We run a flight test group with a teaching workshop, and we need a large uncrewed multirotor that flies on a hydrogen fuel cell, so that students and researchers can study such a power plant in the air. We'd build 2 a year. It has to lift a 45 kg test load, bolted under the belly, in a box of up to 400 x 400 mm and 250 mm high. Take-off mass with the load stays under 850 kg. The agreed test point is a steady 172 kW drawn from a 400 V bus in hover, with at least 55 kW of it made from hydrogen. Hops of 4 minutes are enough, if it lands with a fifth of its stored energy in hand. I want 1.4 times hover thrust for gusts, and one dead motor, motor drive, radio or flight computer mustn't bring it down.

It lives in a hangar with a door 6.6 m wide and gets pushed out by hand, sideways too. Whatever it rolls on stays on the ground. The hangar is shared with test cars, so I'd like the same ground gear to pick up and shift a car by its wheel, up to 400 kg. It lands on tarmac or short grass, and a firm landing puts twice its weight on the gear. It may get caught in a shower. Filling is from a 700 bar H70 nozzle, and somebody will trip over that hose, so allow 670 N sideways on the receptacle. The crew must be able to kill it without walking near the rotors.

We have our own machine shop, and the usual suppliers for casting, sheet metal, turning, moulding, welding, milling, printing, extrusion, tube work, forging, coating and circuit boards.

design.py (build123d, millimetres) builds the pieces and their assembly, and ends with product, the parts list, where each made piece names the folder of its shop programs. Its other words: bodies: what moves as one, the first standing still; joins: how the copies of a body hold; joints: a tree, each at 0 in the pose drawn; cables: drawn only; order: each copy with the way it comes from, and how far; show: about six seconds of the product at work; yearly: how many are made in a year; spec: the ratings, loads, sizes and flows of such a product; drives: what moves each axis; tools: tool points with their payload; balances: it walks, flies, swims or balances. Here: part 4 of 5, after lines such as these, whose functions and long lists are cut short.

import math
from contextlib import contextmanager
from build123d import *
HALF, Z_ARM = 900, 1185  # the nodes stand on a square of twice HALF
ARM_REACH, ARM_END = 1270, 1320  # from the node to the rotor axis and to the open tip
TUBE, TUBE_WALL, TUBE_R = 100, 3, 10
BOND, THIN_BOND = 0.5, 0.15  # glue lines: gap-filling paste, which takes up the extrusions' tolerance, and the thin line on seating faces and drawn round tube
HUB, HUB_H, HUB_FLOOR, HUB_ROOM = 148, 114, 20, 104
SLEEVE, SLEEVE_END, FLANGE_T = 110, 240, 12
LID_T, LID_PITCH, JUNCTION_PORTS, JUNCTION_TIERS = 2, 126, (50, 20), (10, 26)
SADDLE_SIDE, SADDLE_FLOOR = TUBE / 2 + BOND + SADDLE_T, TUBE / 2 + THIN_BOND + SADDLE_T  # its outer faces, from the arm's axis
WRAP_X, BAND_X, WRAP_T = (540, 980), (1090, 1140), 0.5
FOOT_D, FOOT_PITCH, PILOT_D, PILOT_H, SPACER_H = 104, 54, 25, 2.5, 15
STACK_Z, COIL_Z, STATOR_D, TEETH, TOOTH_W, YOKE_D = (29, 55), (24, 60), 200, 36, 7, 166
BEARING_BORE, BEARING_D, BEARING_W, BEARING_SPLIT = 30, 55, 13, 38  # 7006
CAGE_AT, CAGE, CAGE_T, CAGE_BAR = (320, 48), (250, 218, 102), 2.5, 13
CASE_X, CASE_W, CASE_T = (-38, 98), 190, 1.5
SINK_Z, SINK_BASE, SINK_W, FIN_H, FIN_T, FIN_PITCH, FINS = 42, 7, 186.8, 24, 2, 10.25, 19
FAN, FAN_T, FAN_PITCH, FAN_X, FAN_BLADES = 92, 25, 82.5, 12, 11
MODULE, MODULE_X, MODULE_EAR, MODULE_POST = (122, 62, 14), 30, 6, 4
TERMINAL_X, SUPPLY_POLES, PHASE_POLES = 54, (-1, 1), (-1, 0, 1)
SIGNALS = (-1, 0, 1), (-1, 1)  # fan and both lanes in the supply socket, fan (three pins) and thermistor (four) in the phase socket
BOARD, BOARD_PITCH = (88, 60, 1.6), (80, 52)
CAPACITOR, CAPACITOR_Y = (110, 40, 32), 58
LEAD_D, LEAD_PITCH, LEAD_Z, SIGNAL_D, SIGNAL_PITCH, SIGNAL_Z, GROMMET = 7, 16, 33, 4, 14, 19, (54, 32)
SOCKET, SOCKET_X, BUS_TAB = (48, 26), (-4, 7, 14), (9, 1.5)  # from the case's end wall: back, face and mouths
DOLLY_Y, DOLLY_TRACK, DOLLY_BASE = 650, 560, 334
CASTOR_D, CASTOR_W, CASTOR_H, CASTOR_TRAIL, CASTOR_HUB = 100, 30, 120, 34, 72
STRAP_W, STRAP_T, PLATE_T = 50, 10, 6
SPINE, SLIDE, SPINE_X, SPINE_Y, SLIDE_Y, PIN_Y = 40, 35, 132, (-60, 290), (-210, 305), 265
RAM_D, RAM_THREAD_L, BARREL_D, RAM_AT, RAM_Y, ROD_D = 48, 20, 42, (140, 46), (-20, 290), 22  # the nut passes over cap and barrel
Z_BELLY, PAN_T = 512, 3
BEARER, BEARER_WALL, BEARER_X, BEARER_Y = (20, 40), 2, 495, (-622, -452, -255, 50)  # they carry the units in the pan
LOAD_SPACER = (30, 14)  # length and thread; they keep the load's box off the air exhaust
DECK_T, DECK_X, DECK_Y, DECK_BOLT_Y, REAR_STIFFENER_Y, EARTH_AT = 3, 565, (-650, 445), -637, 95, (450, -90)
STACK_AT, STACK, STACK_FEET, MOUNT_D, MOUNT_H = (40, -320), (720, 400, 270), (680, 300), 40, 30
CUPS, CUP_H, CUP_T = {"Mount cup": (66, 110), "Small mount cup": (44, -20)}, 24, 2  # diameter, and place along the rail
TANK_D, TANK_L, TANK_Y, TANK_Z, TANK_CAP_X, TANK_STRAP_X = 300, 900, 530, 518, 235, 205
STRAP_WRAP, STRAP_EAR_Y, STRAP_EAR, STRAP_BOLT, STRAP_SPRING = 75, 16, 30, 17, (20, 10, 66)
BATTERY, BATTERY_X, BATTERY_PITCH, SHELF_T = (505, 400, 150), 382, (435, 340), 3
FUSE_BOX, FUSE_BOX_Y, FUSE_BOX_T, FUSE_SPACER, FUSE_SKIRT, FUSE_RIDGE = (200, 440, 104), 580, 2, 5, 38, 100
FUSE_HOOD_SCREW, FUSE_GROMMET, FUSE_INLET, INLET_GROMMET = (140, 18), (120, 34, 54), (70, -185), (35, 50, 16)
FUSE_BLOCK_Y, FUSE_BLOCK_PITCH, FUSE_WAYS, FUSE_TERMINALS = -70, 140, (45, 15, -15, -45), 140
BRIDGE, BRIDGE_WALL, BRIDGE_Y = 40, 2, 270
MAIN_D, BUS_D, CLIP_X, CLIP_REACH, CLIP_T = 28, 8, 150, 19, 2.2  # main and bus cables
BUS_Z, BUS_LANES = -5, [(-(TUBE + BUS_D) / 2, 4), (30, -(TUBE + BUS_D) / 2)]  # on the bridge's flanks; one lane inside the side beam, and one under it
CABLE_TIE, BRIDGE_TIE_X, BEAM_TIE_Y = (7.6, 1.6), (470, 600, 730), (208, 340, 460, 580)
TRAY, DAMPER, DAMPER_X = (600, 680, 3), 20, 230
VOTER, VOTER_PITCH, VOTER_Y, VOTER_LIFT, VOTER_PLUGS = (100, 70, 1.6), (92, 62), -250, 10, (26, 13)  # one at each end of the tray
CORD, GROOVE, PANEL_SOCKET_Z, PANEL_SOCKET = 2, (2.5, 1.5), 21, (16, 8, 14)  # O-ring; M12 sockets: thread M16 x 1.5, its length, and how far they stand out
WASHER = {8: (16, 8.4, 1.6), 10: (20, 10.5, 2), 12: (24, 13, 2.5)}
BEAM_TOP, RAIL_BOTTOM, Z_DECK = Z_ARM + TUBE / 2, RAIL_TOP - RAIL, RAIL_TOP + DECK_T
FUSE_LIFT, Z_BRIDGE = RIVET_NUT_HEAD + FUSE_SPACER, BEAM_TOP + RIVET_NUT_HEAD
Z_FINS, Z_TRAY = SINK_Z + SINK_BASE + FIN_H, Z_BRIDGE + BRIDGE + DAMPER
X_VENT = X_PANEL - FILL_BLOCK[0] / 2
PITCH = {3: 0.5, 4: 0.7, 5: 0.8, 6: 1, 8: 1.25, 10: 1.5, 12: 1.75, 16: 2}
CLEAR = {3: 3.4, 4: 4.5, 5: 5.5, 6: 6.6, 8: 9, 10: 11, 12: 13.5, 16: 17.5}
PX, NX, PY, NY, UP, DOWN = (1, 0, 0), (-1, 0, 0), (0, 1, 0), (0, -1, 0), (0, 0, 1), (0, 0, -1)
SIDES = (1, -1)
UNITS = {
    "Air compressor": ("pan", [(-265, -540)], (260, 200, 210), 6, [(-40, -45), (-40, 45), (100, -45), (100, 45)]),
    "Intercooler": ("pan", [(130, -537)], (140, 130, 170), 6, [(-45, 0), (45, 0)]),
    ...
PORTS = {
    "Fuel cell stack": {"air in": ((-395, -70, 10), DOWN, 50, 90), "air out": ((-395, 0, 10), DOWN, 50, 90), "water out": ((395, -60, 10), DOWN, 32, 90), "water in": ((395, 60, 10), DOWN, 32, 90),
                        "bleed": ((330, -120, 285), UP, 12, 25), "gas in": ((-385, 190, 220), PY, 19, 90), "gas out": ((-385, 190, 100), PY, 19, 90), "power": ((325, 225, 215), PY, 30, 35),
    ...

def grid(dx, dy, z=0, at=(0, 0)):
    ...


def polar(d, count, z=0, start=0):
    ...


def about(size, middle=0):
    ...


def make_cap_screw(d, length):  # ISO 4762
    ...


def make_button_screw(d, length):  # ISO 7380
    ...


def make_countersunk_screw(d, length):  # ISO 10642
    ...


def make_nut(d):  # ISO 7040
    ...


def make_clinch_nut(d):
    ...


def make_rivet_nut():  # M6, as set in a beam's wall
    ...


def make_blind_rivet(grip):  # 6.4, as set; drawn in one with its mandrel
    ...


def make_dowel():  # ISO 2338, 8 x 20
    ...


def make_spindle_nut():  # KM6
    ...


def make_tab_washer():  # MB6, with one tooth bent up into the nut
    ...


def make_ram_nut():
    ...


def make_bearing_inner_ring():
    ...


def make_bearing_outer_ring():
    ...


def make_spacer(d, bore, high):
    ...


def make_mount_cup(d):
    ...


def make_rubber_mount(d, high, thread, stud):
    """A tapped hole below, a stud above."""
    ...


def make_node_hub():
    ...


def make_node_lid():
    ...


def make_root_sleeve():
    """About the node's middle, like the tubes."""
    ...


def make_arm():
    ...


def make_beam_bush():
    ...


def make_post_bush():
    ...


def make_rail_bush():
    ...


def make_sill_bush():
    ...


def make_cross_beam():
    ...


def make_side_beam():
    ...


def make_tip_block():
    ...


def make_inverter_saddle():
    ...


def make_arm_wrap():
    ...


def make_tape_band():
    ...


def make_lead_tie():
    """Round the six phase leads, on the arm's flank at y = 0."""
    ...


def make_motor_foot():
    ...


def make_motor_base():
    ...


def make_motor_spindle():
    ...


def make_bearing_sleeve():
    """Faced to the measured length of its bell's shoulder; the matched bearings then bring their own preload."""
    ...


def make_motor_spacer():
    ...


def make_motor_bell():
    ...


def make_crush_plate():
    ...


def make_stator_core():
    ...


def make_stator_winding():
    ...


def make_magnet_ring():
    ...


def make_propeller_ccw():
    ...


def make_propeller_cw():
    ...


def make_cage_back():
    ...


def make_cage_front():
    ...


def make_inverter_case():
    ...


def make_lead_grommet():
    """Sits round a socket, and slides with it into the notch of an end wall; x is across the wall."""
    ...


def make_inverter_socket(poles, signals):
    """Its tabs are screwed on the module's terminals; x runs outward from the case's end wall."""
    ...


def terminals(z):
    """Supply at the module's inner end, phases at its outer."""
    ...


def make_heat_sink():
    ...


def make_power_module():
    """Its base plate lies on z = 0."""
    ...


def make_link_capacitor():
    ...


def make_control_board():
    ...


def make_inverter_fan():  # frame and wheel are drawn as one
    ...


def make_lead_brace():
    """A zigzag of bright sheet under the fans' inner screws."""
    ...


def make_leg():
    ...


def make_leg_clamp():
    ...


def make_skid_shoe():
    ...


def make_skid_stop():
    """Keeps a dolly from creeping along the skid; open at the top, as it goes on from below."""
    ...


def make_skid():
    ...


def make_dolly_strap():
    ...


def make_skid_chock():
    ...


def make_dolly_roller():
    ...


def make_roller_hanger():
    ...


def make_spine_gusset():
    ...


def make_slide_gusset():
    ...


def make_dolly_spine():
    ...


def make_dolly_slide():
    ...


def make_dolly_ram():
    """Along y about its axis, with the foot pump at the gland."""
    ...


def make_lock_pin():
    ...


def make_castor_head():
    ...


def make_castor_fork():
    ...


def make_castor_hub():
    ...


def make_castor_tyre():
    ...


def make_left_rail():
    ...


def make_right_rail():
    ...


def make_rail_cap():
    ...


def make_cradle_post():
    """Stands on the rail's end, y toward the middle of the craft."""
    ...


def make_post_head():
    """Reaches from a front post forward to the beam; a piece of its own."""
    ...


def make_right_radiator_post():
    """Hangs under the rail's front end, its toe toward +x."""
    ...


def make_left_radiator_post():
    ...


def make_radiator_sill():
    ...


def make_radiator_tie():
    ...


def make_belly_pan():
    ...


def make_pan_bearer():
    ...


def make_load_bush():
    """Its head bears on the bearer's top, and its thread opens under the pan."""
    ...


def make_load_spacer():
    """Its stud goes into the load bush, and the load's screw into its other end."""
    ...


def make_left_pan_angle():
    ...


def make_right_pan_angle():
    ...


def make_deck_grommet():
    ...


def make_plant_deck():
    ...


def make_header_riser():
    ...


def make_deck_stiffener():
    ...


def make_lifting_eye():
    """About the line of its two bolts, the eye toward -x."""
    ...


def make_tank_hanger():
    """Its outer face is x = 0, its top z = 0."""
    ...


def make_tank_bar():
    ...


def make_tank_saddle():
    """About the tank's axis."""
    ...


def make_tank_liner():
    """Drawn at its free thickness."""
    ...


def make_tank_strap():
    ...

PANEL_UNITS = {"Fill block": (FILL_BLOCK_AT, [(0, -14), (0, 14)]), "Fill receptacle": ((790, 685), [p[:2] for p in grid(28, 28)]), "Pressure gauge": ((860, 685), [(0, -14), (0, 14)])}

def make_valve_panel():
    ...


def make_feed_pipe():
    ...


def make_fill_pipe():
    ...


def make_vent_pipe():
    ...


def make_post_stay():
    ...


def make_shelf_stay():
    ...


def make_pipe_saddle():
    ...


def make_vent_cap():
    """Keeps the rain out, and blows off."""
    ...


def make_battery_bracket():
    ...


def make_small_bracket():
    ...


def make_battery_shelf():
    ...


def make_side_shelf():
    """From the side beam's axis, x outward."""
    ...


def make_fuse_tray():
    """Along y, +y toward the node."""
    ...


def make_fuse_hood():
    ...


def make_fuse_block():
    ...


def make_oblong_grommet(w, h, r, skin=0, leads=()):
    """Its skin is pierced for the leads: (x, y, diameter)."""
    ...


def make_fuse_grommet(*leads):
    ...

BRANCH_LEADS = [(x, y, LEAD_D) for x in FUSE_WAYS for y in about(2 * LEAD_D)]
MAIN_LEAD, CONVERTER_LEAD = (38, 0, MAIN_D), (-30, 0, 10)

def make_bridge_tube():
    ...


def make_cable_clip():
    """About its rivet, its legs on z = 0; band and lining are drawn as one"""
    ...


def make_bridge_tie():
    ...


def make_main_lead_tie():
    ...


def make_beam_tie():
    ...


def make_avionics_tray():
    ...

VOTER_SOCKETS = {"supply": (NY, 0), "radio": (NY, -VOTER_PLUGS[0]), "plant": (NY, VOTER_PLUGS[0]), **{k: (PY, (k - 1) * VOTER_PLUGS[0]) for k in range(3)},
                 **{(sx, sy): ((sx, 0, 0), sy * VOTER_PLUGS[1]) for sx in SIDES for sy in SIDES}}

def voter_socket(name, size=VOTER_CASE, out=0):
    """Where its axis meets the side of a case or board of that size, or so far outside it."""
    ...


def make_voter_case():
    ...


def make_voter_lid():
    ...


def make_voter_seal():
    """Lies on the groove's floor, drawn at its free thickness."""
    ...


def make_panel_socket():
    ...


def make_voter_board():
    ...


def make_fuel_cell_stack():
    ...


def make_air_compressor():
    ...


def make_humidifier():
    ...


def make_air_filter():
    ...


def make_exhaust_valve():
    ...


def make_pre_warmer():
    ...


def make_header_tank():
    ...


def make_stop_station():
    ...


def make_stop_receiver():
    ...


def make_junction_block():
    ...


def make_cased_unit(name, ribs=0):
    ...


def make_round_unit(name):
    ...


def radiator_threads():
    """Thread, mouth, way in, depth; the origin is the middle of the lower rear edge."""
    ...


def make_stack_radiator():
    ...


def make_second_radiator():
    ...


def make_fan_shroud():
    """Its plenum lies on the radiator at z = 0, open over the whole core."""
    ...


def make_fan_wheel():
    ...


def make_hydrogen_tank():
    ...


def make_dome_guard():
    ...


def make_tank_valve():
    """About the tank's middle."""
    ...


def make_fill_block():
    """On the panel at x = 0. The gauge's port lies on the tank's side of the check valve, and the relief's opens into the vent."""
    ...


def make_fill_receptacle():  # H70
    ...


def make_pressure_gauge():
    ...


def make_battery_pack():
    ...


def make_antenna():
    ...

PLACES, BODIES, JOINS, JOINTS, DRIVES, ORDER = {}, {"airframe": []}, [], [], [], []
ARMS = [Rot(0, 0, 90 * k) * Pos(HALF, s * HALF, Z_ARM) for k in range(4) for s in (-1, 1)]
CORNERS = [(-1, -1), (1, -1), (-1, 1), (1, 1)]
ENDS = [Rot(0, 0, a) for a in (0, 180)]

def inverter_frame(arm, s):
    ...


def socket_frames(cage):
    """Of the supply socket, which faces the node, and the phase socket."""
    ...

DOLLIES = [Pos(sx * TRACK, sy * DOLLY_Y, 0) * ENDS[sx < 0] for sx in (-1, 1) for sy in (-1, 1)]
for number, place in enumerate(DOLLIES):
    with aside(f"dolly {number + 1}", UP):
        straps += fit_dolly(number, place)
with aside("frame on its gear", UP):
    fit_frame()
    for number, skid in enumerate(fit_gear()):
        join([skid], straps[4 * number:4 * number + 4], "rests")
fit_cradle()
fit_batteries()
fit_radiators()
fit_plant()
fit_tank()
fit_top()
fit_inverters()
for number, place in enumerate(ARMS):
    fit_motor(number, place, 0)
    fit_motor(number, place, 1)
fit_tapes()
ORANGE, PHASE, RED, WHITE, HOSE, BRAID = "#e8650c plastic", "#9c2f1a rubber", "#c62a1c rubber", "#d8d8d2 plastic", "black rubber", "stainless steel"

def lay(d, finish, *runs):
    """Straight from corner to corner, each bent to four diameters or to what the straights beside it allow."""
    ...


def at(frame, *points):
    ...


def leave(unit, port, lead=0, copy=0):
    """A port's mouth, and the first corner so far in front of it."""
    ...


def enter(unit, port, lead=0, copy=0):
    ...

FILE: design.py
def wire_inverter(cage):
    """What lies inside its case, and the leads of its fans."""
    module, flank, top = cage * Pos(MODULE_X, 0, SINK_Z) * Rot(180, 0, 0), MODULE[1] / 2, MODULE[2] + MODULE_POST + BOARD[2]
    lay(1, WHITE, at(module, (0, 6 - flank, top), (0, 6 - flank, top + 14), (0, -flank - 11, top + 14), (0, -flank - 11, 10), (0, -flank, 10)))  # flat cable, twelve ways
    for pole, finish in zip(SIDES, (RED, HOSE)):
        lay(5, finish, at(module, (pole * LEAD_PITCH, CAPACITOR_Y - CAPACITOR[1] / 2, 9), (pole * LEAD_PITCH, flank, 9)))
    (back, _, mouth), edge = SOCKET_X, (BOARD[0] - CASE_X[1] + CASE_X[0] + CASE_T) / 2
    for end, socket, signals in zip(SIDES[::-1], socket_frames(cage), SIGNALS):
        for k in signals:
            lay(3, HOSE, at(socket, *[(x, k * SIGNAL_PITCH, SIGNAL_Z) for x in (edge, back)]))
        x, high = mouth + 10, Z_FINS + 12
        lay(3, HOSE, at(socket, (mouth, -SIGNAL_PITCH, SIGNAL_Z), (x, -SIGNAL_PITCH, SIGNAL_Z), (x, -FAN / 2, SIGNAL_Z), (x, -FAN / 2, high)), at(cage, (FAN_X + end * FAN / 2, -end * FAN / 2, high)))


def wire_arm(arm):
    """The inverter on the left drives the lower motor. Phase leads run on the arm's left, thermistor leads on its right."""
    flank, pitch, wrap, band = TUBE / 2 + LEAD_D / 2 + 1.2, LEAD_D + 0.4, WRAP_X[0], BAND_X[1]
    for s in SIDES:
        cage, out = inverter_frame(arm, s), SADDLE_SIDE + LEAD_Z
        foot, socket = TUBE / 2 + SPACER_H * (s > 0), socket_frames(cage)[1]
        wire_inverter(cage)

        def coil(degrees):
            x, y, _ = polar((YOKE_D + STATOR_D) / 2, 1, 0, degrees)[0]
            return [(ARM_REACH + x, y, -s * (foot + COIL_Z[0] - 30)), (ARM_REACH + x, y, -s * (foot + COIL_Z[0]))]

        for k in range(3):
            z, layer, lane, x = CAGE_AT[1] + (1 - k) * LEAD_PITCH, flank + pitch * (s > 0), s * (1 - k) * pitch, wrap - 62 + 11 * k
            down = [(450, out, z), (wrap - 50, out - 6, lane + 12 - 3 * k), (wrap - 14, layer, lane)]
            over = [(450, -out, z), (x, -out + 12, 64), (x, flank + 7, 64), (x + 12, flank + 1, lane)]
            lay(LEAD_D, PHASE, at(socket, (SOCKET_X[2], s * (k - 1) * LEAD_PITCH, LEAD_Z)),
                at(arm, *(down if s > 0 else over), (wrap, layer, lane), (band + 76 - 20 * s - 14 * k, layer, lane), *coil(90 + 10 * k)))
        side, lane = -TUBE / 2 - SIGNAL_D / 2 - 0.3, -s * (SIGNAL_D / 2 + 0.3)
        over = [(464, 62, 57), (464, side - 9, 59), (478, side - 1, lane), (520, side, lane)] if s > 0 else [(490, side - 4, 20), (510, side, lane)]
        lay(SIGNAL_D, WHITE, at(socket, *[(SOCKET_X[2] + x, SIGNAL_PITCH, SIGNAL_Z) for x in (0, 18)]), at(arm, *over, (band + 75, side, lane), *coil(240)))


def wire_node(sx, sy):
    """Points are taken from the node's middle, x and y outward. Each lane has one tier of the junction block."""
    def here(*points):
        return [(sx * (HALF + u), sy * (HALF + v), Z_ARM + z) for u, v, z in points]

    fuses, level = FUSE_BOX_Y + FUSE_BLOCK_Y + FUSE_TERMINALS / 2 - HALF, TUBE / 2 + FUSE_LIFT + FUSE_GROMMET[2]
    (reach, across), tiers = JUNCTION_PORTS, [HUB_H / 2 + LID_T + z for z in JUNCTION_TIERS]
    out, mouth = SADDLE_SIDE + LEAD_Z, CAGE_AT[0] + CASE_X[0] + CASE_T / 2 - SOCKET_X[2]
    sockets = [socket_frames(inverter_frame(arm, s))[0] for arm in ARMS for s in SIDES]
    for way, turn, (swap, s) in zip(FUSE_WAYS, (-64, -30, 0, 30), ((1, -1), (1, 1), (-1, 1), (-1, -1))):
        def along(*points):
            return here(*[(*p[:2][::swap], p[2]) for p in points])

        for pole, finish in zip(SIDES, (RED, HOSE)):
            row, z = level + LEAD_D * pole, CAGE_AT[1] + pole * LEAD_PITCH
            lay(LEAD_D, finish, here((way, fuses, row), (way, turn, row)), along((140, s * (out - 8), row - 10), (225, s * out, z), (mouth, s * out, z)))
        socket = min(sockets, key=lambda frame: math.dist(frame.position, along((mouth, s * TUBE / 2, 0))[0]))
        plugs = sorted((at(socket, *[(SOCKET_X[2] + x, y, SIGNAL_Z) for x in (74, 0)]) for y in (0, SIGNAL_PITCH)), key=lambda plug: plug[0].Z)
        for high, plug in zip(tiers, plugs):
            lay(SIGNAL_D, HOSE, along((reach, s * across, high), (80, s * across, high), (125, s * 68, high - 4)), plug)
    floor = CAGE_AT[1] - CAGE[1] / 2
    lay(12, HOSE, here((300, 64, floor - 6), (215, 80, floor - 16), (140, 100, -122), (100, 140, -122), (80, 215, floor - 16), (64, 300, floor - 6)))  # earth bond
    for n, ((u, z), high) in enumerate(zip(BUS_LANES, tiers)):
        hand = SIDES[n]
        socket, y = (sx * hand, sy * hand), sy * (BRIDGE + BUS_D) / 2 - hand * BRIDGE_Y
        start = from_voter(n, socket, 160)
        flank = [(sx * (TRAY[0] / 2 + 25), y, start[0].Z), *[(sx * x, y, Z_BRIDGE + BRIDGE / 2 + BUS_Z) for x in (BRIDGE_TIE_X[0] - 60, BRIDGE_TIE_X[-1] + 35)]]
        drop = [(sx * x, y, Z_ARM + z) for x in (*[HALF - 100] * n, HALF + u)]
        tail = [[(-125, -130, high - 6), (-125, -across, high), (-reach, -across, high)],
                [(70, -250, z - 22), (95, -120, -40), (95, -85, high - 4), (across, -82, high), (across, -reach, high)]][n]
        lay(BUS_D, HOSE, start, flank, drop, here((u, -300, z), *tail))


def from_voter(n, socket, lead):
    return at(PLACES["Voter case"][n], *[voter_socket(socket, out=PANEL_SOCKET[2] + x) for x in (0, lead)])


def wire_side(n):
    """The side at +x, or the other as it is turned about the middle."""
    end, level = ENDS[n], BEAM_TOP + FUSE_LIFT + FUSE_GROMMET[2]
    bus, wall, high = FUSE_BOX_Y + FUSE_BLOCK_Y - FUSE_TERMINALS / 2, FUSE_BOX_Y - FUSE_BOX[1] / 2, Z_ARM - 15
    inlet, main, converter = Vector(HALF + FUSE_INLET[0], FUSE_BOX_Y + FUSE_INLET[1], BEAM_TOP + FUSE_LIFT), MAIN_LEAD[0], HALF - CONVERTER_LEAD[0]
    over, under = Z_BRIDGE + BRIDGE + MAIN_D / 2, Z_BRIDGE - MAIN_D / 2 - 2.8
    lay(MAIN_D, ORANGE, leave("Contactor box", f"side {n + 1}", 190),
        at(end, (270, 130, high), (400, 190, over + 3), (530, BRIDGE_Y, over), (HALF - main - 90, BRIDGE_Y, over), (HALF - main, BRIDGE_Y, level), (HALF - main, bus, level)))
    lay(MAIN_D, ORANGE, at(end, (HALF + main, -bus, level), (HALF + main, 44 - wall, level), (HALF + 185, -130, level - 22), (HALF + 182, 70, 1215), (HALF + 135, 225, 1150), inlet + (0, -62, -62), inlet + (0, 35, 35)))
    lay(CONVERTER_LEAD[2], ORANGE, at(end, (converter, bus, level), (converter, 290, level), (HALF + 102, 230, level - 6)), enter("Low voltage converter", "in", 40, n))
    lay(MAIN_D, ORANGE, leave("Contactor box", f"pack {n + 1}", 232), at(end, (CLIP_X, 55 - BRIDGE_Y, under), (CLIP_X, -70 - BRIDGE_Y, under)), enter("Battery pack", "power", 130, n))
    lay(6, HOSE, leave("Battery pack", "bus", 60, n), at(end, (110, -330, high + 28)), enter("Contactor box", f"pack bus {n + 1}", 200))
    for k, y in ((1, -83), (2, -107)):
        lay(6, HOSE, leave("Stop station", k, 140, n), at(end, (700, y, high - 55 + 10 * k)), enter("Contactor box", f"stop {n + 1}.{k}", 110 + 15 * k))
    lay(10, RED, leave("Low voltage converter", "avionics", 145, n), enter("Backup battery", "in", 85, n))
    lay(16, RED, leave("Low voltage converter", "plant", 200, n), [[(620, -180, high), (-200, -270, high)], [(-620, -110, high - 15)]][n], enter("Fuel cell control unit", f"supply {n + 1}", 270 - 50 * n))


def wire_lane(n):
    """The lane at the front, or the other as it is turned about the middle."""
    tray, case = ENDS[n] * Pos(0, 0, Z_TRAY + TRAY[2]), PLACES["Voter case"][n]
    for socket in VOTER_SOCKETS:
        lay(4, WHITE, at(case, voter_socket(socket, VOTER), voter_socket(socket, out=-PANEL_SOCKET[1])))
    for k in range(3):
        lay(6, HOSE, from_voter(n, k, 25), enter("Flight computer", f"lane {n + 1}", 25, 2 - k if n else k))
    for d, finish, unit, port, socket in ((8, RED, "Backup battery", "out", "supply"), (6, HOSE, "Data radio", "bus", "radio")):
        mouth, corner = from_voter(n, socket, 33)
        lay(d, finish, leave(unit, port, 45, n), corner + (0, 0, 66), corner, mouth)
    mouth, corner = from_voter(n, "plant", 33)
    lay(6, HOSE, mouth, corner, corner - (0, 0, 125 + 15 * n), [[(-380, -290, Z_ARM + 10)], [(-400, 250, Z_ARM - 5)]][n], enter("Fuel cell control unit", f"bus {n + 1}", 290))
    lay(5, HOSE, leave("Data radio", "aerial", 32, n), at(tray, (-322, -210, 50), (-310, -340, 50)), enter("Antenna", "out", 150, n))
    mouth, corner = leave("Stop receiver", "out", 35, n)
    lay(6, HOSE, mouth, corner, corner - (0, 0, 80), enter("Contactor box", f"remote {n + 1}", 230))


def wire_plant():
    unit, duct = "Fuel cell control unit", -418
    lay(MAIN_D, ORANGE, leave("Fuel cell stack", "power", 145), enter("Boost converter", "in"))
    lay(MAIN_D, ORANGE, leave("Boost converter", "out", 90), enter("Contactor box", "in", 200))
    lay(14, ORANGE, leave("Contactor box", "compressor", 48), enter("Air compressor", "power", 49))
    lay(8, ORANGE, leave("Contactor box", "fan 1", 32), (-150, -440, 782), enter("Fan shroud", "power", 40, 0))
    lay(8, ORANGE, leave("Contactor box", "fan 2", 32), enter("Fan shroud", "power", 50, 1))
    mouth, corner = leave("Fuel cell stack", "earth", EARTH_AT[0] - STACK_AT[0] - PORTS["Fuel cell stack"]["earth"][0][0])
    lay(6, "copper", mouth, corner, (corner.X, corner.Y, Z_DECK + 3), (EARTH_AT[0], EARTH_AT[1] - 5, Z_DECK + 3))  # earth strap
    lay(10, HOSE, leave("Fuel cell stack", "monitor", 170), enter(unit, "monitor"))
    lay(6, HOSE, leave("Fuel cell stack", "sensors", 200), enter(unit, "stack"))
    lay(5, HOSE, leave("Air filter", "sensor", 30), enter(unit, "air", 264))
    lay(5, HOSE, leave("Pressure regulator", "sensor", 60), enter(unit, "gas", 30))
    lay(5, HOSE, leave("Hydrogen sensor", "bus", 30), (-450, 120, Z_ARM + 50), (-555, -60, Z_ARM - 120), enter(unit, "leak", 160))
    # down through the deck's window: diameter, level, where it leaves the duct, and its way on
    below = [(6, 780, -480, [], enter("Fan shroud", "control", 40, 0)), (6, 766, -465, [], enter("Air compressor", "control", 40)),
             (6, 735, -445, [(30, -445, 735)], enter("Fan shroud", "control", 50, 1)), (6, 700, -265, [], enter("Second pump", "power", 53)),
             (6, 710, -245, [], enter("Exhaust valve", "power", 53)), (6, 720, -235, [(330, -280, 720)], enter("Bypass valve", "power", 60)),
             (8, 731, -215, [(-250, -130, 731)], enter("Stack pump", "power", 36)), (5, 755, -140, [], [(-425, -85, 572), *enter("Water separator", "power")]),
             (6, 768, -190, [(-460, 100, 725), (-462, 440, 725)], enter("Tank valve", "power", 90)), (5, 780, -170, [(-470, 100, 733), (-472, 400, 712)], enter("Tank valve", "sensor", 130))]
    for k, (d, level, leaves, corners, plug) in enumerate(below):
        x, y, _ = leave(unit, k)[0]
        lay(d, HOSE, leave(unit, k, 30), (duct, y, Z_DECK + 82), (duct, y, level), (duct, leaves, level), corners, plug)
    above = [(6, 225, [(-430, -110, 1110), (-180, -90, 1110)], enter("Contactor box", "control", 80)), (6, 190, [(-440, -90, 1125), (100, -95, 1125)], enter("Boost converter", "control", 35)),
             (8, 64, [(-450, -60, 950), (-465, 90, 930)], enter("Recirculation blower", "power", 70))]
    for k, (d, rise, corners, plug) in enumerate(above, len(below)):
        lay(d, HOSE, leave(unit, k, rise), corners, plug)


def plumb_plant():
    stack = "Fuel cell stack"
    straight = [("Air filter", "out", "Air compressor", "in"), ("Humidifier", "to stack", stack, "air in"), (stack, "air out", "Humidifier", "from stack"), ("Humidifier", "out", "Exhaust valve", "in"),
                (stack, "water out", "Bypass valve", "in"), ("Bypass valve", "bypass", "Stack pump", "bypass"), ("Second radiator", "out", "Second pump", "in")]
    for source, outlet, sink, inlet in straight:
        lay(PORTS[source][outlet][2], HOSE, leave(source, outlet), enter(sink, inlet))
    lay(50, HOSE, leave("Air compressor", "out", 195), enter("Intercooler", "in", 45))
    lay(50, HOSE, leave("Intercooler", "out", 85), enter("Humidifier", "in", 85))  # a moulded bend
    lay(32, HOSE, leave("Stack pump", "out", 100), enter(stack, "water in"))
    lay(32, HOSE, leave("Bypass valve", "out", 230), enter("Stack radiator", "in"))
    lay(32, HOSE, leave("Stack radiator", "out", 287), (260, -530, Z_BELLY + 63), enter("Stack pump", "in", 100))
    # second loop, all in full flow and the coolest water first: radiator, pump, boost converter, compressor, intercooler
    lay(19, HOSE, leave("Second pump", "out", 140), enter("Boost converter", "water in"))
    lay(19, HOSE, leave("Boost converter", "water out", 60), enter("Air compressor", "water in", 60))
    lay(19, HOSE, leave("Air compressor", "water out", 40), enter("Intercooler", "water in", 40))
    lay(19, HOSE, leave("Intercooler", "water out", 63), enter("Second radiator", "in"))
    # a bleed line runs from each high point to the loop's header tank, which drains to the pump's inlet
    lay(12, HOSE, leave(stack, "bleed", 45), enter("Header tank", "in 1", 60, 1))
    lay(12, HOSE, leave("Stack radiator", "bleed", 45), (60, -645, 1125), enter("Deioniser", "in", 70))
    lay(12, HOSE, leave("Deioniser", "out", 80), (455, 170, 1080), enter("Header tank", "in 2", 50, 1))
    lay(12, HOSE, leave("Header tank", "out", 334, 1), (435, 30, 750), enter("Stack pump", "fill", 48))
    lay(12, HOSE, leave("Second radiator", "bleed", 110), (20, -540, 1146), (-320, -160, 1146), (-400, 200, 1146), enter("Header tank", "in 2", 60))
    lay(12, HOSE, leave("Intercooler", "bleed", 47), (-20, -180, 744), (-100, 230, 744), (-100, 230, 862), enter("Pre-warmer", "water in", 100))
    lay(12, HOSE, leave("Pre-warmer", "water out", 50), (-330, 240, 940), (-425, 230, 990), enter("Header tank", "in 1", 50))
    lay(12, HOSE, leave("Header tank", "out", 170), (-300, 290, 725), (250, -80, 690), enter("Second pump", "fill", 40))
    # hydrogen, in stainless hose with union nuts
    lay(12, BRAID, leave("Pre-warmer", "out"), enter("Pressure regulator", "in"))
    lay(12, BRAID, leave("Pressure regulator", "out", 62), enter("Recirculation blower", "feed", 43))
    lay(19, BRAID, leave("Recirculation blower", "out", 60), enter(stack, "gas in", 60))
    lay(19, BRAID, leave(stack, "gas out", 65), enter("Water separator", "in"))
    lay(19, BRAID, leave("Water separator", "out", 58), enter("Recirculation blower", "in", 57))
    lay(8, BRAID, leave("Water separator", "purge", 90), enter("Exhaust valve", "purge", 90))
    lay(10, BRAID, leave("Fill receptacle", "out", 45), enter("Fill block", "in", 45))
    lay(6, BRAID, leave("Fill block", "gauge", 38), enter("Pressure gauge", "in", 35))
    lay(12, BRAID, leave("Tank valve", "relief", -X_VENT + PORTS["Tank valve"]["relief"][0][0]), enter("Fill block", "relief", 62))


for place in ARMS:
    wire_arm(place)
for corner in CORNERS:
    wire_node(*corner)
for number in range(2):
    wire_side(number)
    wire_lane(number)
wire_plant()
plumb_plant()
for place in DOLLIES:
    lay(2.5, "zinc steel", at(place, (SPINE_X + 11, PIN_Y, CASTOR_H + 21), (SPINE_X + 50, PIN_Y - 15, CASTOR_H + 15), (SPINE_X + 65, PIN_Y - 50, 70), (SPINE_X + 70, DOLLY_BASE / 2 + PLATE_T / 2, 105)))  # the pin's chain


# What each piece is

BLACK, ANODISED, PRIMER, BRIGHT = "#24231f paint", "#1e1e20 anodised aluminium", "#b5ad3c paint", "aluminium"
BAR, SHEET, STRONG, STEEL, STAINLESS = "aluminium 6061-T6", "aluminium 5052-H32", "aluminium 7075-T6", "structural steel S355", "stainless steel 316"
MADE = {
    "Node hub": (STRONG, PRIMER), "Node lid": (SHEET, PRIMER), "Root sleeve": (STRONG, PRIMER), "Cross beam": (BAR, BLACK), "Side beam": (BAR, BLACK), "Arm": (BAR, BLACK),
    **{f"{tube} bush": (BAR, BRIGHT) for tube in ("Beam", "Post", "Rail", "Sill")}, "Tip block": (BAR, ANODISED), "Inverter saddle": (SHEET, PRIMER),
    "Motor base": (BAR, ANODISED), "Motor spindle": ("alloy steel 42CrMo4", "blackened steel"), "Motor bell": (BAR, "#16302c anodised aluminium"), "Bearing sleeve": ("stainless steel 303", "stainless steel"),
    "Motor foot": (BAR, ANODISED), "Motor spacer": (BAR, BRIGHT), "Crush plate": (BAR, ANODISED),
    "Cage back": (SHEET, BLACK), "Cage front": (SHEET, BLACK), "Inverter case": (SHEET, BLACK), "Heat sink": ("aluminium 6063-T6", ANODISED), "Lead brace": (SHEET, BRIGHT), "Control board": ("FR4", "green"),
    "Leg": (STRONG, BLACK), "Leg clamp": (BAR, PRIMER), "Skid shoe": (BAR, BLACK), "Skid stop": (BAR, BLACK), "Skid": (BAR, BLACK),
    "Dolly strap": (STEEL, BLACK), "Skid chock": (STEEL, BLACK), "Dolly roller": (STEEL, "#6b675f paint"), "Roller hanger": (STEEL, BLACK), "Spine gusset": (STEEL, BLACK), "Slide gusset": (STEEL, BLACK), "Dolly spine": (STEEL, BLACK), "Dolly slide": (STEEL, BLACK),
    "Left rail": (BAR, BLACK), "Right rail": (BAR, BLACK), "Rail cap": (BAR, PRIMER), "Cradle post": (BAR, PRIMER), "Post head": (BAR, PRIMER), "Left radiator post": (BAR, PRIMER), "Right radiator post": (BAR, PRIMER),
    "Radiator sill": (BAR, BLACK), "Radiator tie": (SHEET, BLACK), "Belly pan": (SHEET, BLACK), "Left pan angle": (SHEET, BLACK), "Right pan angle": (SHEET, BLACK),
    "Plant deck": (BAR, BLACK), "Deck stiffener": (BAR, BLACK), "Lifting eye": ("stainless steel 304", "stainless steel"), "Header riser": (SHEET, BLACK),
    "Pan bearer": (BAR, BLACK), "Load bush": ("stainless steel 303", "stainless steel"), "Post stay": (SHEET, PRIMER), "Shelf stay": (SHEET, PRIMER),
    "Tank hanger": (BAR, PRIMER), "Tank bar": (BAR, BLACK), "Tank saddle": (BAR, BLACK), "Tank strap": ("stainless steel 304", BLACK), "Valve panel": (BAR, PRIMER),
    "Feed pipe": (STAINLESS, "stainless steel"), "Fill pipe": (STAINLESS, "stainless steel"), "Vent pipe": (STAINLESS, "stainless steel"),
    "Battery bracket": (SHEET, PRIMER), "Small bracket": (SHEET, PRIMER), "Battery shelf": (SHEET, PRIMER), "Side shelf": (SHEET, PRIMER), "Fuse tray": (SHEET, BLACK), "Fuse hood": (SHEET, "#55565a paint"),
    "Bridge tube": (BAR, BLACK), "Avionics tray": (SHEET, BLACK), "Voter board": ("FR4", "green"), "Voter case": (BAR, ANODISED), "Voter lid": (SHEET, ANODISED),
}
MOTOR_KIT = "frameless outrunner motor 220 x 47, 36 slots, 42 poles, 400 V, 10 kW at 2500 rpm, 38 N m (55 peak), 3000 rpm at most, with thermistor"
BEARING = "angular contact ball bearing 7006 2RS, 30 x 55 x 13, universally matched for light preload"
CASTOR = "swivel castor 100 x 30, stem M12 x 25, side brake, 150 kg"
TANK = "type IV hydrogen tank 300 x 900, 34 L, 700 bar, with dome guards"
COOLING_FAN = "radiator fan 400 mm in its guarded plenum shroud, brushless motor 400 V 2 kW with its inverter, 4000 rpm"
DARK, RUBBER = "black plastic", "black rubber"
# name: what is bought, material, finish, grams
BOUGHT = {
    "Stator core": (MOTOR_KIT, "electrical steel", "dark grey steel", 1400), "Stator winding": (MOTOR_KIT, "copper", "copper", 950), "Magnet ring": (MOTOR_KIT, "steel", "#cfc8bc paint", 1650),
    "Bearing inner ring": (BEARING, "steel", "steel", 40), "Bearing outer ring": (BEARING, "steel", "steel", 75), "Spindle nut": ("bearing locknut KM6, M30 x 1.5", "steel", "steel", 43),
    "Tab washer": ("tab washer MB6", "steel", "steel", 8),
    "Propeller CW": ("two-blade carbon propeller 62 x 18 in, clockwise", "carbon fibre", "#1c1b19 paint", 950), "Propeller CCW": ("two-blade carbon propeller 62 x 18 in, anticlockwise", "carbon fibre", "#1c1b19 paint", 950),
    "Power module": ("six-switch power module 650 V 100 A, with screw terminals, and gate drivers and current and voltage sensors isolated for 2.5 kV", "PBT-GF30", DARK, 300), "Link capacitor": ("DC link film capacitor 120 uF 600 V", "PBT-GF30", "dark grey plastic", 170),
    "Inverter fan": ("axial fan 92 x 92 x 25, 24 V 3 W", "PBT-GF30", "#303234 plastic", 85), "Lead grommet": ("slide-in panel grommet 54 x 32", "rubber EPDM", RUBBER, 6),
    "Supply socket": ("keyed and latching panel socket IP67, two poles 600 V 70 A on bus tabs, and three M8 ports", "PBT-GF30", "orange plastic", 35),
    "Phase socket": ("keyed and latching panel socket IP67, three poles 600 V 70 A on bus tabs, and two M8 ports, of three and four pins", "PBT-GF30", "orange plastic", 40),
    "Arm wrap": ("self-adhesive cloth harness tape", "fabric", "#38393b fabric", 60),
    **{f"{colour} tape band": ("self-adhesive PVC tape 50 mm", "PVC", f"{shade} plastic", 8) for colour, shade in (("Red", "#c62a1c"), ("Yellow", "#e3c21c"), ("Green", "#2a9484"), ("Blue", "#1456c4"))},
    "Castor head": (CASTOR, "zinc steel", "zinc steel", 90), "Castor fork": (CASTOR, "zinc steel", "zinc steel", 300), "Castor hub": (CASTOR, "PA6", "#2f6f9a plastic", 90), "Castor tyre": (CASTOR, "rubber", RUBBER, 120),
    "Dolly ram": ("hydraulic ram 48 x 22, stroke 250, with foot pump and release valve", "steel", BLACK, 4200), "Ram nut": ("slotted lock nut M48 x 1.5", "steel", "blackened steel", 65),
    "Lock pin": ("detent pin 10 x 40 with ring", "stainless steel 304", "stainless steel", 40),
    "Fuel cell stack": ("PEM fuel cell stack 95 kW, 440 cells, 250 to 450 V, in its case IP67, with sensors for coolant temperature and anode and cathode pressure", "aluminium", "#4a4a4c paint", 64500),
    **{name: (f"steel cup washer {d} x {CUP_H}, hole 9", "zinc steel", "zinc steel", round(d * d / 33)) for name, (d, _) in CUPS.items()},
    "Stack mount": ("rubber buffer mount 40 x 30 M8, stud and tapped hole", "rubber", RUBBER, 90), "Tray damper": ("rubber buffer mount 20 x 20 M6, stud and tapped hole", "rubber", RUBBER, 20),
    "Air compressor": ("oil-free air compressor 400 V 12 kW, with its inverter", "aluminium", "#3c3c3e paint", 13000), "Intercooler": ("water-cooled intercooler", "aluminium", "#3c3c3e paint", 2600),
    "Humidifier": ("membrane humidifier", "PA6-GF30", DARK, 5200), "Exhaust valve": ("air pressure valve 24 V", "PA6-GF30", DARK, 900), "Air filter": ("chemical air filter in an insulating jacket, with air mass flow sensor", "PP", "#5c5856 fabric", 2400),
    "Bypass valve": ("three-way coolant valve 24 V", "PA6-GF30", DARK, 900), "Stack pump": ("coolant pump 24 V 900 W", "aluminium", "#3c3c3e paint", 3400), "Second pump": ("coolant pump 24 V 150 W", "PA6-GF30", DARK, 1100),
    "Stack radiator": ("brazed radiator 466 x 495 x 80, filled", "aluminium", "#7c746a paint", 11500), "Second radiator": ("brazed radiator 466 x 495 x 40, filled", "aluminium", "#5a544c paint", 6000),
    "Fan shroud": (COOLING_FAN, "PA6-GF30", DARK, 3500), "Fan wheel": (COOLING_FAN, "PA6-GF30", DARK, 900),
    "Deioniser": ("coolant deioniser cartridge", "PP", DARK, 800), "Header tank": ("coolant header tank 1.4 L on its stand, filled", "PP", "white plastic", 1600),
    "Recirculation blower": ("hydrogen recirculation blower 24 V 600 W, with ejector and metering valve", "aluminium", "#3c3c3e paint", 4200), "Water separator": ("water separator with purge valve", "PPS-GF40", DARK, 800),
    "Pressure regulator": ("hydrogen regulator 16 to 2 bar, with pressure sensor", "stainless steel 316", "stainless steel", 900), "Pre-warmer": ("hydrogen pre-warmer, water heated", "stainless steel 316", "stainless steel", 1100),
    "Hydrogen tank": (TANK, "carbon fibre", "#4d4535 paint", 27000), "Dome guard": (TANK, "ABS", "#d9600f plastic", 500),
    "Tank liner": ("self-adhesive solid EPDM strip 49 x 3.5", "rubber EPDM", RUBBER, 196), "Strap spring": ("die spring ISO 10243 heavy, 20 x 10, free length 76, 60 N/mm", "spring steel", "red paint", 75),
    "Tank valve": ("on-tank valve 700 bar with first regulator, piped thermal relief, pressure and temperature sensors, solenoid 24 V, normally shut", "stainless steel 316", "stainless steel", 2200),
    "Pipe saddle": ("two-hole pipe saddle clamp 10", "stainless steel 304", "stainless steel", 10), "Vent cap": ("push-on rain cap for 10 mm tube", "silicone", RUBBER, 1),
    "Fill block": ("fill manifold 700 bar with check, hand and relief valves, gauge port and common vent", "stainless steel 316", "stainless steel", 1300), "Fill receptacle": ("hydrogen receptacle H70", "stainless steel 316", "stainless steel", 500),
    "Pressure gauge": ("panel pressure gauge 1000 bar", "stainless steel 316", "stainless steel", 250),
    "Fuel cell control unit": ("fuel cell control unit 24 V, with cell monitor, sensor inputs, pump and valve outputs and two CAN ports", "aluminium", BRIGHT, 1100),
    "Boost converter": ("water-cooled buck-boost converter 100 kW, 250 to 450 V in, 400 V out", "aluminium", "#3c3c3e paint", 18000), "Contactor box": ("contactor box 450 V 500 A (800 peak), with precharge, fuses, insulation monitor, two coil circuits and restart interlock", "aluminium", BLACK, 6500),
    "Battery pack": ("lithium battery pack 400 V 6 kWh, 400 A peak, with management, thermistors, fuse, contactor, 24 V keep-alive output and four handles", "aluminium", BLACK, 45000),
    "Deck grommet": ("cable bush 13 x 20", "rubber EPDM", RUBBER, 2),
    "Load spacer": ("hexagon spacer M8, 30 long, 13 across flats, stud and tapped hole", "stainless steel 304", "stainless steel", 35),
    "Fuse block": ("finger-safe two-pole fuse block 500 V DC, four 50 A ways and one of 10 A", "PBT-GF30", "white plastic", 900),
    **{f"{what} grommet": ("oblong membrane grommet 120 x 34", "rubber EPDM", RUBBER, 14) for what in ("Fuse", "Bus", "Loop")},
    "Inlet grommet": ("oblong edge grommet 35 x 50", "rubber EPDM", RUBBER, 3), "Blind grommet": ("oblong blind grommet 35 x 50", "rubber EPDM", RUBBER, 5),
    "Fuse box spacer": ("aluminium spacer 15 x 6.6 x 5", "aluminium", BRIGHT, 1.9), "Board spacer": ("aluminium spacer 6 x 3.2 x 10", "aluminium", BRIGHT, 0.6),
    "Blind rivet 6.4x16": ("dome head blind rivet 6.4 x 16", "aluminium", BRIGHT, 3.2), "Blind rivet 6.4x12": ("dome head blind rivet 6.4 x 12", "aluminium", BRIGHT, 2.5),
    "Rivet nut": ("flat head rivet nut M6 for walls to 3 mm", "zinc steel", "zinc steel", 4.2), "Cable clip": ("rubber-lined cable clamp 28, band 15", "zinc steel", RUBBER, 20),
    **{f"{what} tie": (f"black nylon cable tie, 7.6 wide and {length} long", "PA66", DARK, length / 75) for what, length in (("Bridge", 200), ("Main lead", 300), ("Beam", 450))},
    "Lead tie": ("white nylon cable tie, 4.8 wide and 120 long, on a self-adhesive base", "PA66", "white plastic", 1.2),
    "Low voltage converter": ("DC converter 400 V to 24 V, 2 kW, isolated for 2.5 kV", "aluminium", BRIGHT, 1500), "Backup battery": ("lithium backup battery 24 V 5 Ah, 15 A, IP67, with charger, protection and thermistor", "ABS", DARK, 1000),
    "Flight computer": ("autopilot 24 V 5 W, IP67, with inertial, magnetic and air data sensors and two RS-485 ports, each with its supply", "aluminium", "dark grey paint", 420), "Data radio": ("data radio and satellite receiver 24 V 6 W, IP67, RS-485", "aluminium", BLACK, 190),
    "Hydrogen sensor": ("hydrogen sensor 24 V, CAN", "PBT-GF30", DARK, 60), "Antenna": ("satellite and radio antenna 80 mm", "ASA", DARK, 160),
    "Stop station": ("emergency stop station 68 x 68, key release, 2 NC", "PC", "yellow plastic", 190), "Junction block": ("junction block for two separate lanes of CAN and 24 V, eight M12 ports and a terminator each", "PBT-GF30", "white plastic", 300),
    "Stop receiver": ("radio emergency stop and start receiver 24 V, IP67, with safety relay", "PC", "yellow plastic", 170),
    "Panel socket": ("M12 panel socket IP67, thread M16 x 1.5 with seal, flying leads", "brass", "nickel", 16), "Voter seal": ("O-ring 158 x 2", "rubber EPDM", RUBBER, 2),
    "Power socket": ("M12 panel socket IP67, L-coded, 16 A, thread M16 x 1.5 with seal, flying leads of 1.5 mm2", "brass", "nickel", 20),
}


def thread(male, d, start, way, length, pitch=None):
    return {"male": male, "d": d, "pitch": pitch or PITCH[d], "from": list(start), "to": list(Vector(start) + Vector(way) * length)}


def tapped_up(d, spots, length):
    return [thread(False, d, spot, UP, length) for spot in spots]


THREADS = {
    **{name: tapped_up(d, [(*p, 0) for p in feet], 2 * d + 2) for name, (_, _, _, d, feet) in UNITS.items()},
    **{name: [thread(False, d, mouth, way, deep) for d, mouth, way, deep in radiator_threads()] for name in ("Stack radiator", "Second radiator")},
    **{name: [thread(False, 6, (0, *p), NX, 12) for p in feet] for name, (_, feet) in PANEL_UNITS.items()},
    "Spindle nut": [thread(False, BEARING_BORE, (0, 0, 0), UP, 7, 1.5)], "Ram nut": [thread(False, RAM_D, (0, 0, 0), UP, 9, 1.5)],
    "Dolly ram": [thread(True, RAM_D, (0, DOLLY_BASE / 2, 0), PY, RAM_THREAD_L, 1.5), thread(True, 16, (0, -DOLLY_BASE / 2, 0), NY, 27)],
    "Castor head": [thread(True, 12, (0, 0, 0), UP, 25)], "Rivet nut": [thread(False, 6, (0, 0, -4.7), DOWN, 6.5)],
    "Power module": [thread(False, d, p, DOWN, 9) for d, spots in ((3, grid(*BOARD_PITCH, MODULE[2] + MODULE_POST)), (5, terminals(MODULE[2]))) for p in spots],
    "Fuel cell stack": tapped_up(8, grid(*STACK_FEET), 22), **{name: [thread(True, PANEL_SOCKET[0], (0, 0, 0), DOWN, PANEL_SOCKET[1], 1.5)] for name in ("Panel socket", "Power socket")},
    "Stack mount": [*tapped_up(8, [(0, 0, 0)], 13), thread(True, 8, (0, 0, MOUNT_H), UP, 20)], "Tray damper": [*tapped_up(6, [(0, 0, 0)], 11), thread(True, 6, (0, 0, DAMPER), UP, 14)],
    "Hydrogen tank": [thread(False, 28.6, (-TANK_L / 2 - 6, 0, 0), PX, 30, 2.117)], "Tank valve": [thread(True, 28.6, (-TANK_L / 2 - 6, 0, 0), PX, 26, 2.117)],
    "Battery pack": tapped_up(8, grid(*BATTERY_PITCH), 18), "Fuse block": tapped_up(5, [(x, 0, 0) for x in about(FUSE_BLOCK_PITCH)], 12), "Antenna": tapped_up(6, [(0, 0, 0)], 12),
    "Load spacer": [thread(True, 8, (0, 0, 0), DOWN, LOAD_SPACER[1]), thread(False, 8, (0, 0, LOAD_SPACER[0]), DOWN, LOAD_SPACER[1])],
}
STANDARDS = {"Cap": "ISO4762", "Fan": "ISO4762", "Button": "ISO7380", "Countersunk": "ISO10642", "Lock": "ISO7040", "Plain": "ISO7089", "Clinch": "CLINCH"}

def entry(name):
    if name in MADE:
        return {"folder": name.lower().replace(" ", "_"), "material": MADE[name][0], "finish": MADE[name][1]}
    if name in BOUGHT:
        return {**dict(zip(("bought", "material", "finish", "grams"), BOUGHT[name])), **({"threads": THREADS[name]} if name in THREADS else {}), **({"set": True} if "rivet" in name.lower() else {})}
    if name == "Dowel":
        return {"bought": "ISO2338 8x20"}
    kind, _, size = name.split()
    return {"bought": f"{STANDARDS[kind]} {size}", **({"finish": "copper"} if kind == "Fan" else {})}


def copies(name, shape):
    return [place * shape for place in PLACES[name]]


if __name__ == "__main__":
    assembly = Compound(children=[
        *copies("Node hub", make_node_hub()),  # Node hub
        *copies("Node lid", make_node_lid()),  # Node lid
        *copies("Root sleeve", make_root_sleeve()),  # Root sleeve
        *copies("Cross beam", make_cross_beam()),  # Cross beam
        *copies("Side beam", make_side_beam()),  # Side beam
        *copies("Arm", make_arm()),  # Arm
        *copies("Beam bush", make_beam_bush()),  # Beam bush
        *copies("Post bush", make_post_bush()),  # Post bush
        *copies("Rail bush", make_rail_bush()),  # Rail bush
        *copies("Sill bush", make_sill_bush()),  # Sill bush
        *copies("Tip block", make_tip_block()),  # Tip block
        *copies("Inverter saddle", make_inverter_saddle()),  # Inverter saddle
        *copies("Motor foot", make_motor_foot()),  # Motor foot
        *copies("Motor base", make_motor_base()),  # Motor base
        *copies("Motor spindle", make_motor_spindle()),  # Motor spindle
        *copies("Motor bell", make_motor_bell()),  # Motor bell
        *copies("Bearing sleeve", make_bearing_sleeve()),  # Bearing sleeve
        *copies("Motor spacer", make_motor_spacer()),  # Motor spacer
        *copies("Crush plate", make_crush_plate()),  # Crush plate
        *copies("Cage back", make_cage_back()),  # Cage back
        *copies("Cage front", make_cage_front()),  # Cage front
        *copies("Inverter case", make_inverter_case()),  # Inverter case
        *copies("Heat sink", make_heat_sink()),  # Heat sink
        *copies("Lead brace", make_lead_brace()),  # Lead brace
        *copies("Control board", make_control_board()),  # Control board
        *copies("Leg", make_leg()),  # Leg
        *copies("Leg clamp", make_leg_clamp()),  # Leg clamp
        *copies("Skid shoe", make_skid_shoe()),  # Skid shoe
        *copies("Skid stop", make_skid_stop()),  # Skid stop
        *copies("Skid", make_skid()),  # Skid
        *copies("Dolly strap", make_dolly_strap()),  # Dolly strap
        *copies("Skid chock", make_skid_chock()),  # Skid chock
        *copies("Dolly roller", make_dolly_roller()),  # Dolly roller
        *copies("Roller hanger", make_roller_hanger()),  # Roller hanger
        *copies("Spine gusset", make_spine_gusset()),  # Spine gusset
        *copies("Slide gusset", make_slide_gusset()),  # Slide gusset
        *copies("Dolly spine", make_dolly_spine()),  # Dolly spine
        *copies("Dolly slide", make_dolly_slide()),  # Dolly slide
        *copies("Left rail", make_left_rail()),  # Left rail
        *copies("Right rail", make_right_rail()),  # Right rail
        *copies("Rail cap", make_rail_cap()),  # Rail cap
        *copies("Cradle post", make_cradle_post()),  # Cradle post
        *copies("Post head", make_post_head()),  # Post head
        *copies("Left radiator post", make_left_radiator_post()),  # Left radiator post
        *copies("Right radiator post", make_right_radiator_post()),  # Right radiator post
        *copies("Radiator sill", make_radiator_sill()),  # Radiator sill
        *copies("Radiator tie", make_radiator_tie()),  # Radiator tie
        *copies("Belly pan", make_belly_pan()),  # Belly pan
        *copies("Pan bearer", make_pan_bearer()),  # Pan bearer
        *copies("Load bush", make_load_bush()),  # Load bush
        *copies("Left pan angle", make_left_pan_angle()),  # Left pan angle
        *copies("Right pan angle", make_right_pan_angle()),  # Right pan angle
        *copies("Plant deck", make_plant_deck()),  # Plant deck
        *copies("Deck stiffener", make_deck_stiffener()),  # Deck stiffener
        *copies("Lifting eye", make_lifting_eye()),  # Lifting eye
        *copies("Header riser", make_header_riser()),  # Header riser
        *copies("Tank hanger", make_tank_hanger()),  # Tank hanger
        *copies("Tank bar", make_tank_bar()),  # Tank bar
        *copies("Tank saddle", make_tank_saddle()),  # Tank saddle
        *copies("Tank strap", make_tank_strap()),  # Tank strap
        *copies("Valve panel", make_valve_panel()),  # Valve panel
        *copies("Feed pipe", make_feed_pipe()),  # Feed pipe
        *copies("Fill pipe", make_fill_pipe()),  # Fill pipe
        *copies("Vent pipe", make_vent_pipe()),  # Vent pipe
        *copies("Post stay", make_post_stay()),  # Post stay
        *copies("Shelf stay", make_shelf_stay()),  # Shelf stay
        *copies("Battery bracket", make_battery_bracket()),  # Battery bracket
        *copies("Small bracket", make_small_bracket()),  # Small bracket
        *copies("Battery shelf", make_battery_shelf()),  # Battery shelf
        *copies("Side shelf", make_side_shelf()),  # Side shelf
        *copies("Fuse tray", make_fuse_tray()),  # Fuse tray
        *copies("Fuse hood", make_fuse_hood()),  # Fuse hood
        *copies("Bridge tube", make_bridge_tube()),  # Bridge tube
        *copies("Avionics tray", make_avionics_tray()),  # Avionics tray
        *copies("Voter board", make_voter_board()),  # Voter board
        *copies("Voter case", make_voter_case()),  # Voter case
        *copies("Voter lid", make_voter_lid()),  # Voter lid
        *copies("Stator core", make_stator_core()),  # Stator core
        *copies("Stator winding", make_stator_winding()),  # Stator winding
        *copies("Magnet ring", make_magnet_ring()),  # Magnet ring
        *copies("Bearing inner ring", make_bearing_inner_ring()),  # Bearing inner ring
        *copies("Bearing outer ring", make_bearing_outer_ring()),  # Bearing outer ring
        *copies("Spindle nut", make_spindle_nut()),  # Spindle nut
        *copies("Tab washer", make_tab_washer()),  # Tab washer
        *copies("Propeller CW", make_propeller_cw()),  # Propeller CW
        *copies("Propeller CCW", make_propeller_ccw()),  # Propeller CCW
        *copies("Power module", make_power_module()),  # Power module
        *copies("Link capacitor", make_link_capacitor()),  # Link capacitor
        *copies("Inverter fan", make_inverter_fan()),  # Inverter fan
        *copies("Lead grommet", make_lead_grommet()),  # Lead grommet
        *copies("Supply socket", make_inverter_socket(SUPPLY_POLES, SIGNALS[0])),  # Supply socket
        *copies("Phase socket", make_inverter_socket(PHASE_POLES, SIGNALS[1])),  # Phase socket
        *copies("Arm wrap", make_arm_wrap()),  # Arm wrap
        *copies("Red tape band", make_tape_band()),  # Red tape band
        *copies("Yellow tape band", make_tape_band()),  # Yellow tape band
        *copies("Green tape band", make_tape_band()),  # Green tape band
        *copies("Blue tape band", make_tape_band()),  # Blue tape band
        *copies("Castor head", make_castor_head()),  # Castor head
        *copies("Castor fork", make_castor_fork()),  # Castor fork
        *copies("Castor hub", make_castor_hub()),  # Castor hub
        *copies("Castor tyre", make_castor_tyre()),  # Castor tyre
        *copies("Dolly ram", make_dolly_ram()),  # Dolly ram
        *copies("Ram nut", make_ram_nut()),  # Ram nut
        *copies("Lock pin", make_lock_pin()),  # Lock pin
        *copies("Fuel cell stack", make_fuel_cell_stack()),  # Fuel cell stack
        *copies("Stack mount", make_rubber_mount(MOUNT_D, MOUNT_H, 8, 20)),  # Stack mount
        *copies("Mount cup", make_mount_cup(CUPS["Mount cup"][0])),  # Mount cup
        *copies("Small mount cup", make_mount_cup(CUPS["Small mount cup"][0])),  # Small mount cup
        *copies("Tray damper", make_rubber_mount(DAMPER, DAMPER, 6, 14)),  # Tray damper
        *copies("Air compressor", make_air_compressor()),  # Air compressor
        *copies("Intercooler", make_cased_unit("Intercooler")),  # Intercooler
        *copies("Humidifier", make_humidifier()),  # Humidifier
        *copies("Exhaust valve", make_exhaust_valve()),  # Exhaust valve
        *copies("Air filter", make_air_filter()),  # Air filter
        *copies("Bypass valve", make_round_unit("Bypass valve")),  # Bypass valve
        *copies("Stack pump", make_round_unit("Stack pump")),  # Stack pump
        *copies("Second pump", make_round_unit("Second pump")),  # Second pump
        *copies("Stack radiator", make_stack_radiator()),  # Stack radiator
        *copies("Second radiator", make_second_radiator()),  # Second radiator
        *copies("Fan shroud", make_fan_shroud()),  # Fan shroud
        *copies("Fan wheel", make_fan_wheel()),  # Fan wheel
        *copies("Deioniser", make_round_unit("Deioniser")),  # Deioniser
        *copies("Header tank", make_header_tank()),  # Header tank
        *copies("Recirculation blower", make_round_unit("Recirculation blower")),  # Recirculation blower
        *copies("Water separator", make_round_unit("Water separator")),  # Water separator
        *copies("Pressure regulator", make_round_unit("Pressure regulator")),  # Pressure regulator
        *copies("Pre-warmer", make_pre_warmer()),  # Pre-warmer
        *copies("Hydrogen tank", make_hydrogen_tank()),  # Hydrogen tank
        *copies("Dome guard", make_dome_guard()),  # Dome guard
        *copies("Tank liner", make_tank_liner()),  # Tank liner
        *copies("Tank valve", make_tank_valve()),  # Tank valve
        *copies("Strap spring", make_spacer(*STRAP_SPRING)),  # Strap spring
        *copies("Pipe saddle", make_pipe_saddle()),  # Pipe saddle
        *copies("Vent cap", make_vent_cap()),  # Vent cap
        *copies("Fill block", make_fill_block()),  # Fill block
        *copies("Fill receptacle", make_fill_receptacle()),  # Fill receptacle
        *copies("Pressure gauge", make_pressure_gauge()),  # Pressure gauge
        *copies("Fuel cell control unit", make_cased_unit("Fuel cell control unit", ribs=8)),  # Fuel cell control unit
        *copies("Boost converter", make_cased_unit("Boost converter", ribs=20)),  # Boost converter
        *copies("Contactor box", make_cased_unit("Contactor box")),  # Contactor box
        *copies("Battery pack", make_battery_pack()),  # Battery pack
        *copies("Deck grommet", make_deck_grommet()),  # Deck grommet
        *copies("Load spacer", make_load_spacer()),  # Load spacer
        *copies("Fuse block", make_fuse_block()),  # Fuse block
        *copies("Fuse grommet", make_fuse_grommet(*BRANCH_LEADS)),  # Fuse grommet
        *copies("Bus grommet", make_fuse_grommet(MAIN_LEAD, CONVERTER_LEAD)),  # Bus grommet
        *copies("Loop grommet", make_fuse_grommet(MAIN_LEAD)),  # Loop grommet
        *copies("Inlet grommet", make_oblong_grommet(*INLET_GROMMET)),  # Inlet grommet
        *copies("Blind grommet", make_oblong_grommet(*INLET_GROMMET, skin=1.5)),  # Blind grommet
        *copies("Fuse box spacer", make_spacer(15, CLEAR[6], FUSE_SPACER)),  # Fuse box spacer
        *copies("Board spacer", make_spacer(6, 3.2, VOTER_LIFT)),  # Board spacer
        *copies("Blind rivet 6.4x16", make_blind_rivet((SLEEVE - TUBE) / 2 + TUBE_WALL + BOND)),  # Blind rivet 6.4x16
        *copies("Blind rivet 6.4x12", make_blind_rivet(CLIP_T + BRIDGE_WALL)),  # Blind rivet 6.4x12
        *copies("Rivet nut", make_rivet_nut()),  # Rivet nut
        *copies("Cable clip", make_cable_clip()),  # Cable clip
        *copies("Bridge tie", make_bridge_tie()),  # Bridge tie
        *copies("Main lead tie", make_main_lead_tie()),  # Main lead tie
        *copies("Beam tie", make_beam_tie()),  # Beam tie
        *copies("Lead tie", make_lead_tie()),  # Lead tie
        *copies("Low voltage converter", make_cased_unit("Low voltage converter", ribs=7)),  # Low voltage converter
        *copies("Backup battery", make_cased_unit("Backup battery")),  # Backup battery
        *copies("Flight computer", make_cased_unit("Flight computer", ribs=8)),  # Flight computer
        *copies("Data radio", make_cased_unit("Data radio", ribs=6)),  # Data radio
        *copies("Hydrogen sensor", make_cased_unit("Hydrogen sensor")),  # Hydrogen sensor
        *copies("Antenna", make_antenna()),  # Antenna
        *copies("Stop station", make_stop_station()),  # Stop station
        *copies("Junction block", make_junction_block()),  # Junction block
        *copies("Stop receiver", make_stop_receiver()),  # Stop receiver
        *copies("Panel socket", make_panel_socket()),  # Panel socket
        *copies("Power socket", make_panel_socket()),  # Power socket
        *copies("Voter seal", make_voter_seal()),  # Voter seal
        *copies("Button screw M3x8", make_button_screw(3, 8)),  # Button screw M3x8
        *copies("Button screw M4x6", make_button_screw(4, 6)),  # Button screw M4x6
        *copies("Button screw M4x8", make_button_screw(4, 8)),  # Button screw M4x8
        *copies("Button screw M4x10", make_button_screw(4, 10)),  # Button screw M4x10
        *copies("Button screw M5x8", make_button_screw(5, 8)),  # Button screw M5x8
        *copies("Button screw M5x10", make_button_screw(5, 10)),  # Button screw M5x10
        *copies("Button screw M5x12", make_button_screw(5, 12)),  # Button screw M5x12
        *copies("Button screw M6x10", make_button_screw(6, 10)),  # Button screw M6x10
        *copies("Button screw M6x12", make_button_screw(6, 12)),  # Button screw M6x12
        *copies("Button screw M6x16", make_button_screw(6, 16)),  # Button screw M6x16
        *copies("Button screw M6x20", make_button_screw(6, 20)),  # Button screw M6x20
        *copies("Button screw M8x45", make_button_screw(8, 45)),  # Button screw M8x45
        *copies("Button screw M8x55", make_button_screw(8, 55)),  # Button screw M8x55
        *copies("Button screw M8x70", make_button_screw(8, 70)),  # Button screw M8x70
        *copies("Cap screw M3x16", make_cap_screw(3, 16)),  # Cap screw M3x16
        *copies("Cap screw M5x12", make_cap_screw(5, 12)),  # Cap screw M5x12
        *copies("Cap screw M6x16", make_cap_screw(6, 16)),  # Cap screw M6x16
        *copies("Cap screw M8x20", make_cap_screw(8, 20)),  # Cap screw M8x20
        *copies("Cap screw M8x25", make_cap_screw(8, 25)),  # Cap screw M8x25
        *copies("Cap screw M8x35", make_cap_screw(8, 35)),  # Cap screw M8x35
        *copies("Cap screw M8x55", make_cap_screw(8, 55)),  # Cap screw M8x55
        *copies("Cap screw M8x80", make_cap_screw(8, 80)),  # Cap screw M8x80
        *copies("Cap screw M8x110", make_cap_screw(8, 110)),  # Cap screw M8x110
        *copies("Cap screw M8x120", make_cap_screw(8, 120)),  # Cap screw M8x120
        *copies("Cap screw M10x30", make_cap_screw(10, 30)),  # Cap screw M10x30
        *copies("Cap screw M10x120", make_cap_screw(10, 120)),  # Cap screw M10x120
        *copies("Cap screw M10x180", make_cap_screw(10, 180)),  # Cap screw M10x180
        *copies("Cap screw M12x65", make_cap_screw(12, 65)),  # Cap screw M12x65
        *copies("Clinch nut M4", make_clinch_nut(4)),  # Clinch nut M4
        *copies("Clinch nut M6", make_clinch_nut(6)),  # Clinch nut M6
        *copies("Countersunk screw M3x10", make_countersunk_screw(3, 10)),  # Countersunk screw M3x10
        *copies("Dowel", make_dowel()),  # Dowel
        *copies("Fan screw M4x55", make_cap_screw(4, 55)),  # Fan screw M4x55
        *copies("Lock nut M6", make_nut(6)),  # Lock nut M6
        *copies("Lock nut M8", make_nut(8)),  # Lock nut M8
        *copies("Lock nut M12", make_nut(12)),  # Lock nut M12
        *copies("Lock nut M16", make_nut(16)),  # Lock nut M16
        *copies("Plain washer M8", make_spacer(*WASHER[8])),  # Plain washer M8
        *copies("Plain washer M10", make_spacer(*WASHER[10])),  # Plain washer M10
        *copies("Plain washer M12", make_spacer(*WASHER[12])),  # Plain washer M12
    ])


def spin(angle, yaw=0):
    """All rotors and both fans; with yaw the clockwise rotors run ahead."""
    clockwise = {joint["name"] for joint in JOINTS if joint["axis"][2] < 0}
    return {drive["joint"]: angle + yaw * (drive["joint"] in clockwise) for drive in DRIVES}


product = {
    "name": "Hydrogen fuel cell multirotor",
    "yearly": 2,
    "pieces": {name: entry(name) for name in PLACES},
    "bodies": BODIES,
    "joins": JOINS,
    "joints": JOINTS,
    "drives": DRIVES,
    "balances": True,  # it flies
    "tools": [{"on": "Belly pan-1", "at": [0, sum(BEARER_Y[2:]) / 2, Z_BELLY - PAN_T], "payload_kg": 45}],  # the test load is screwed from below to the four spacers on the M8 bushes
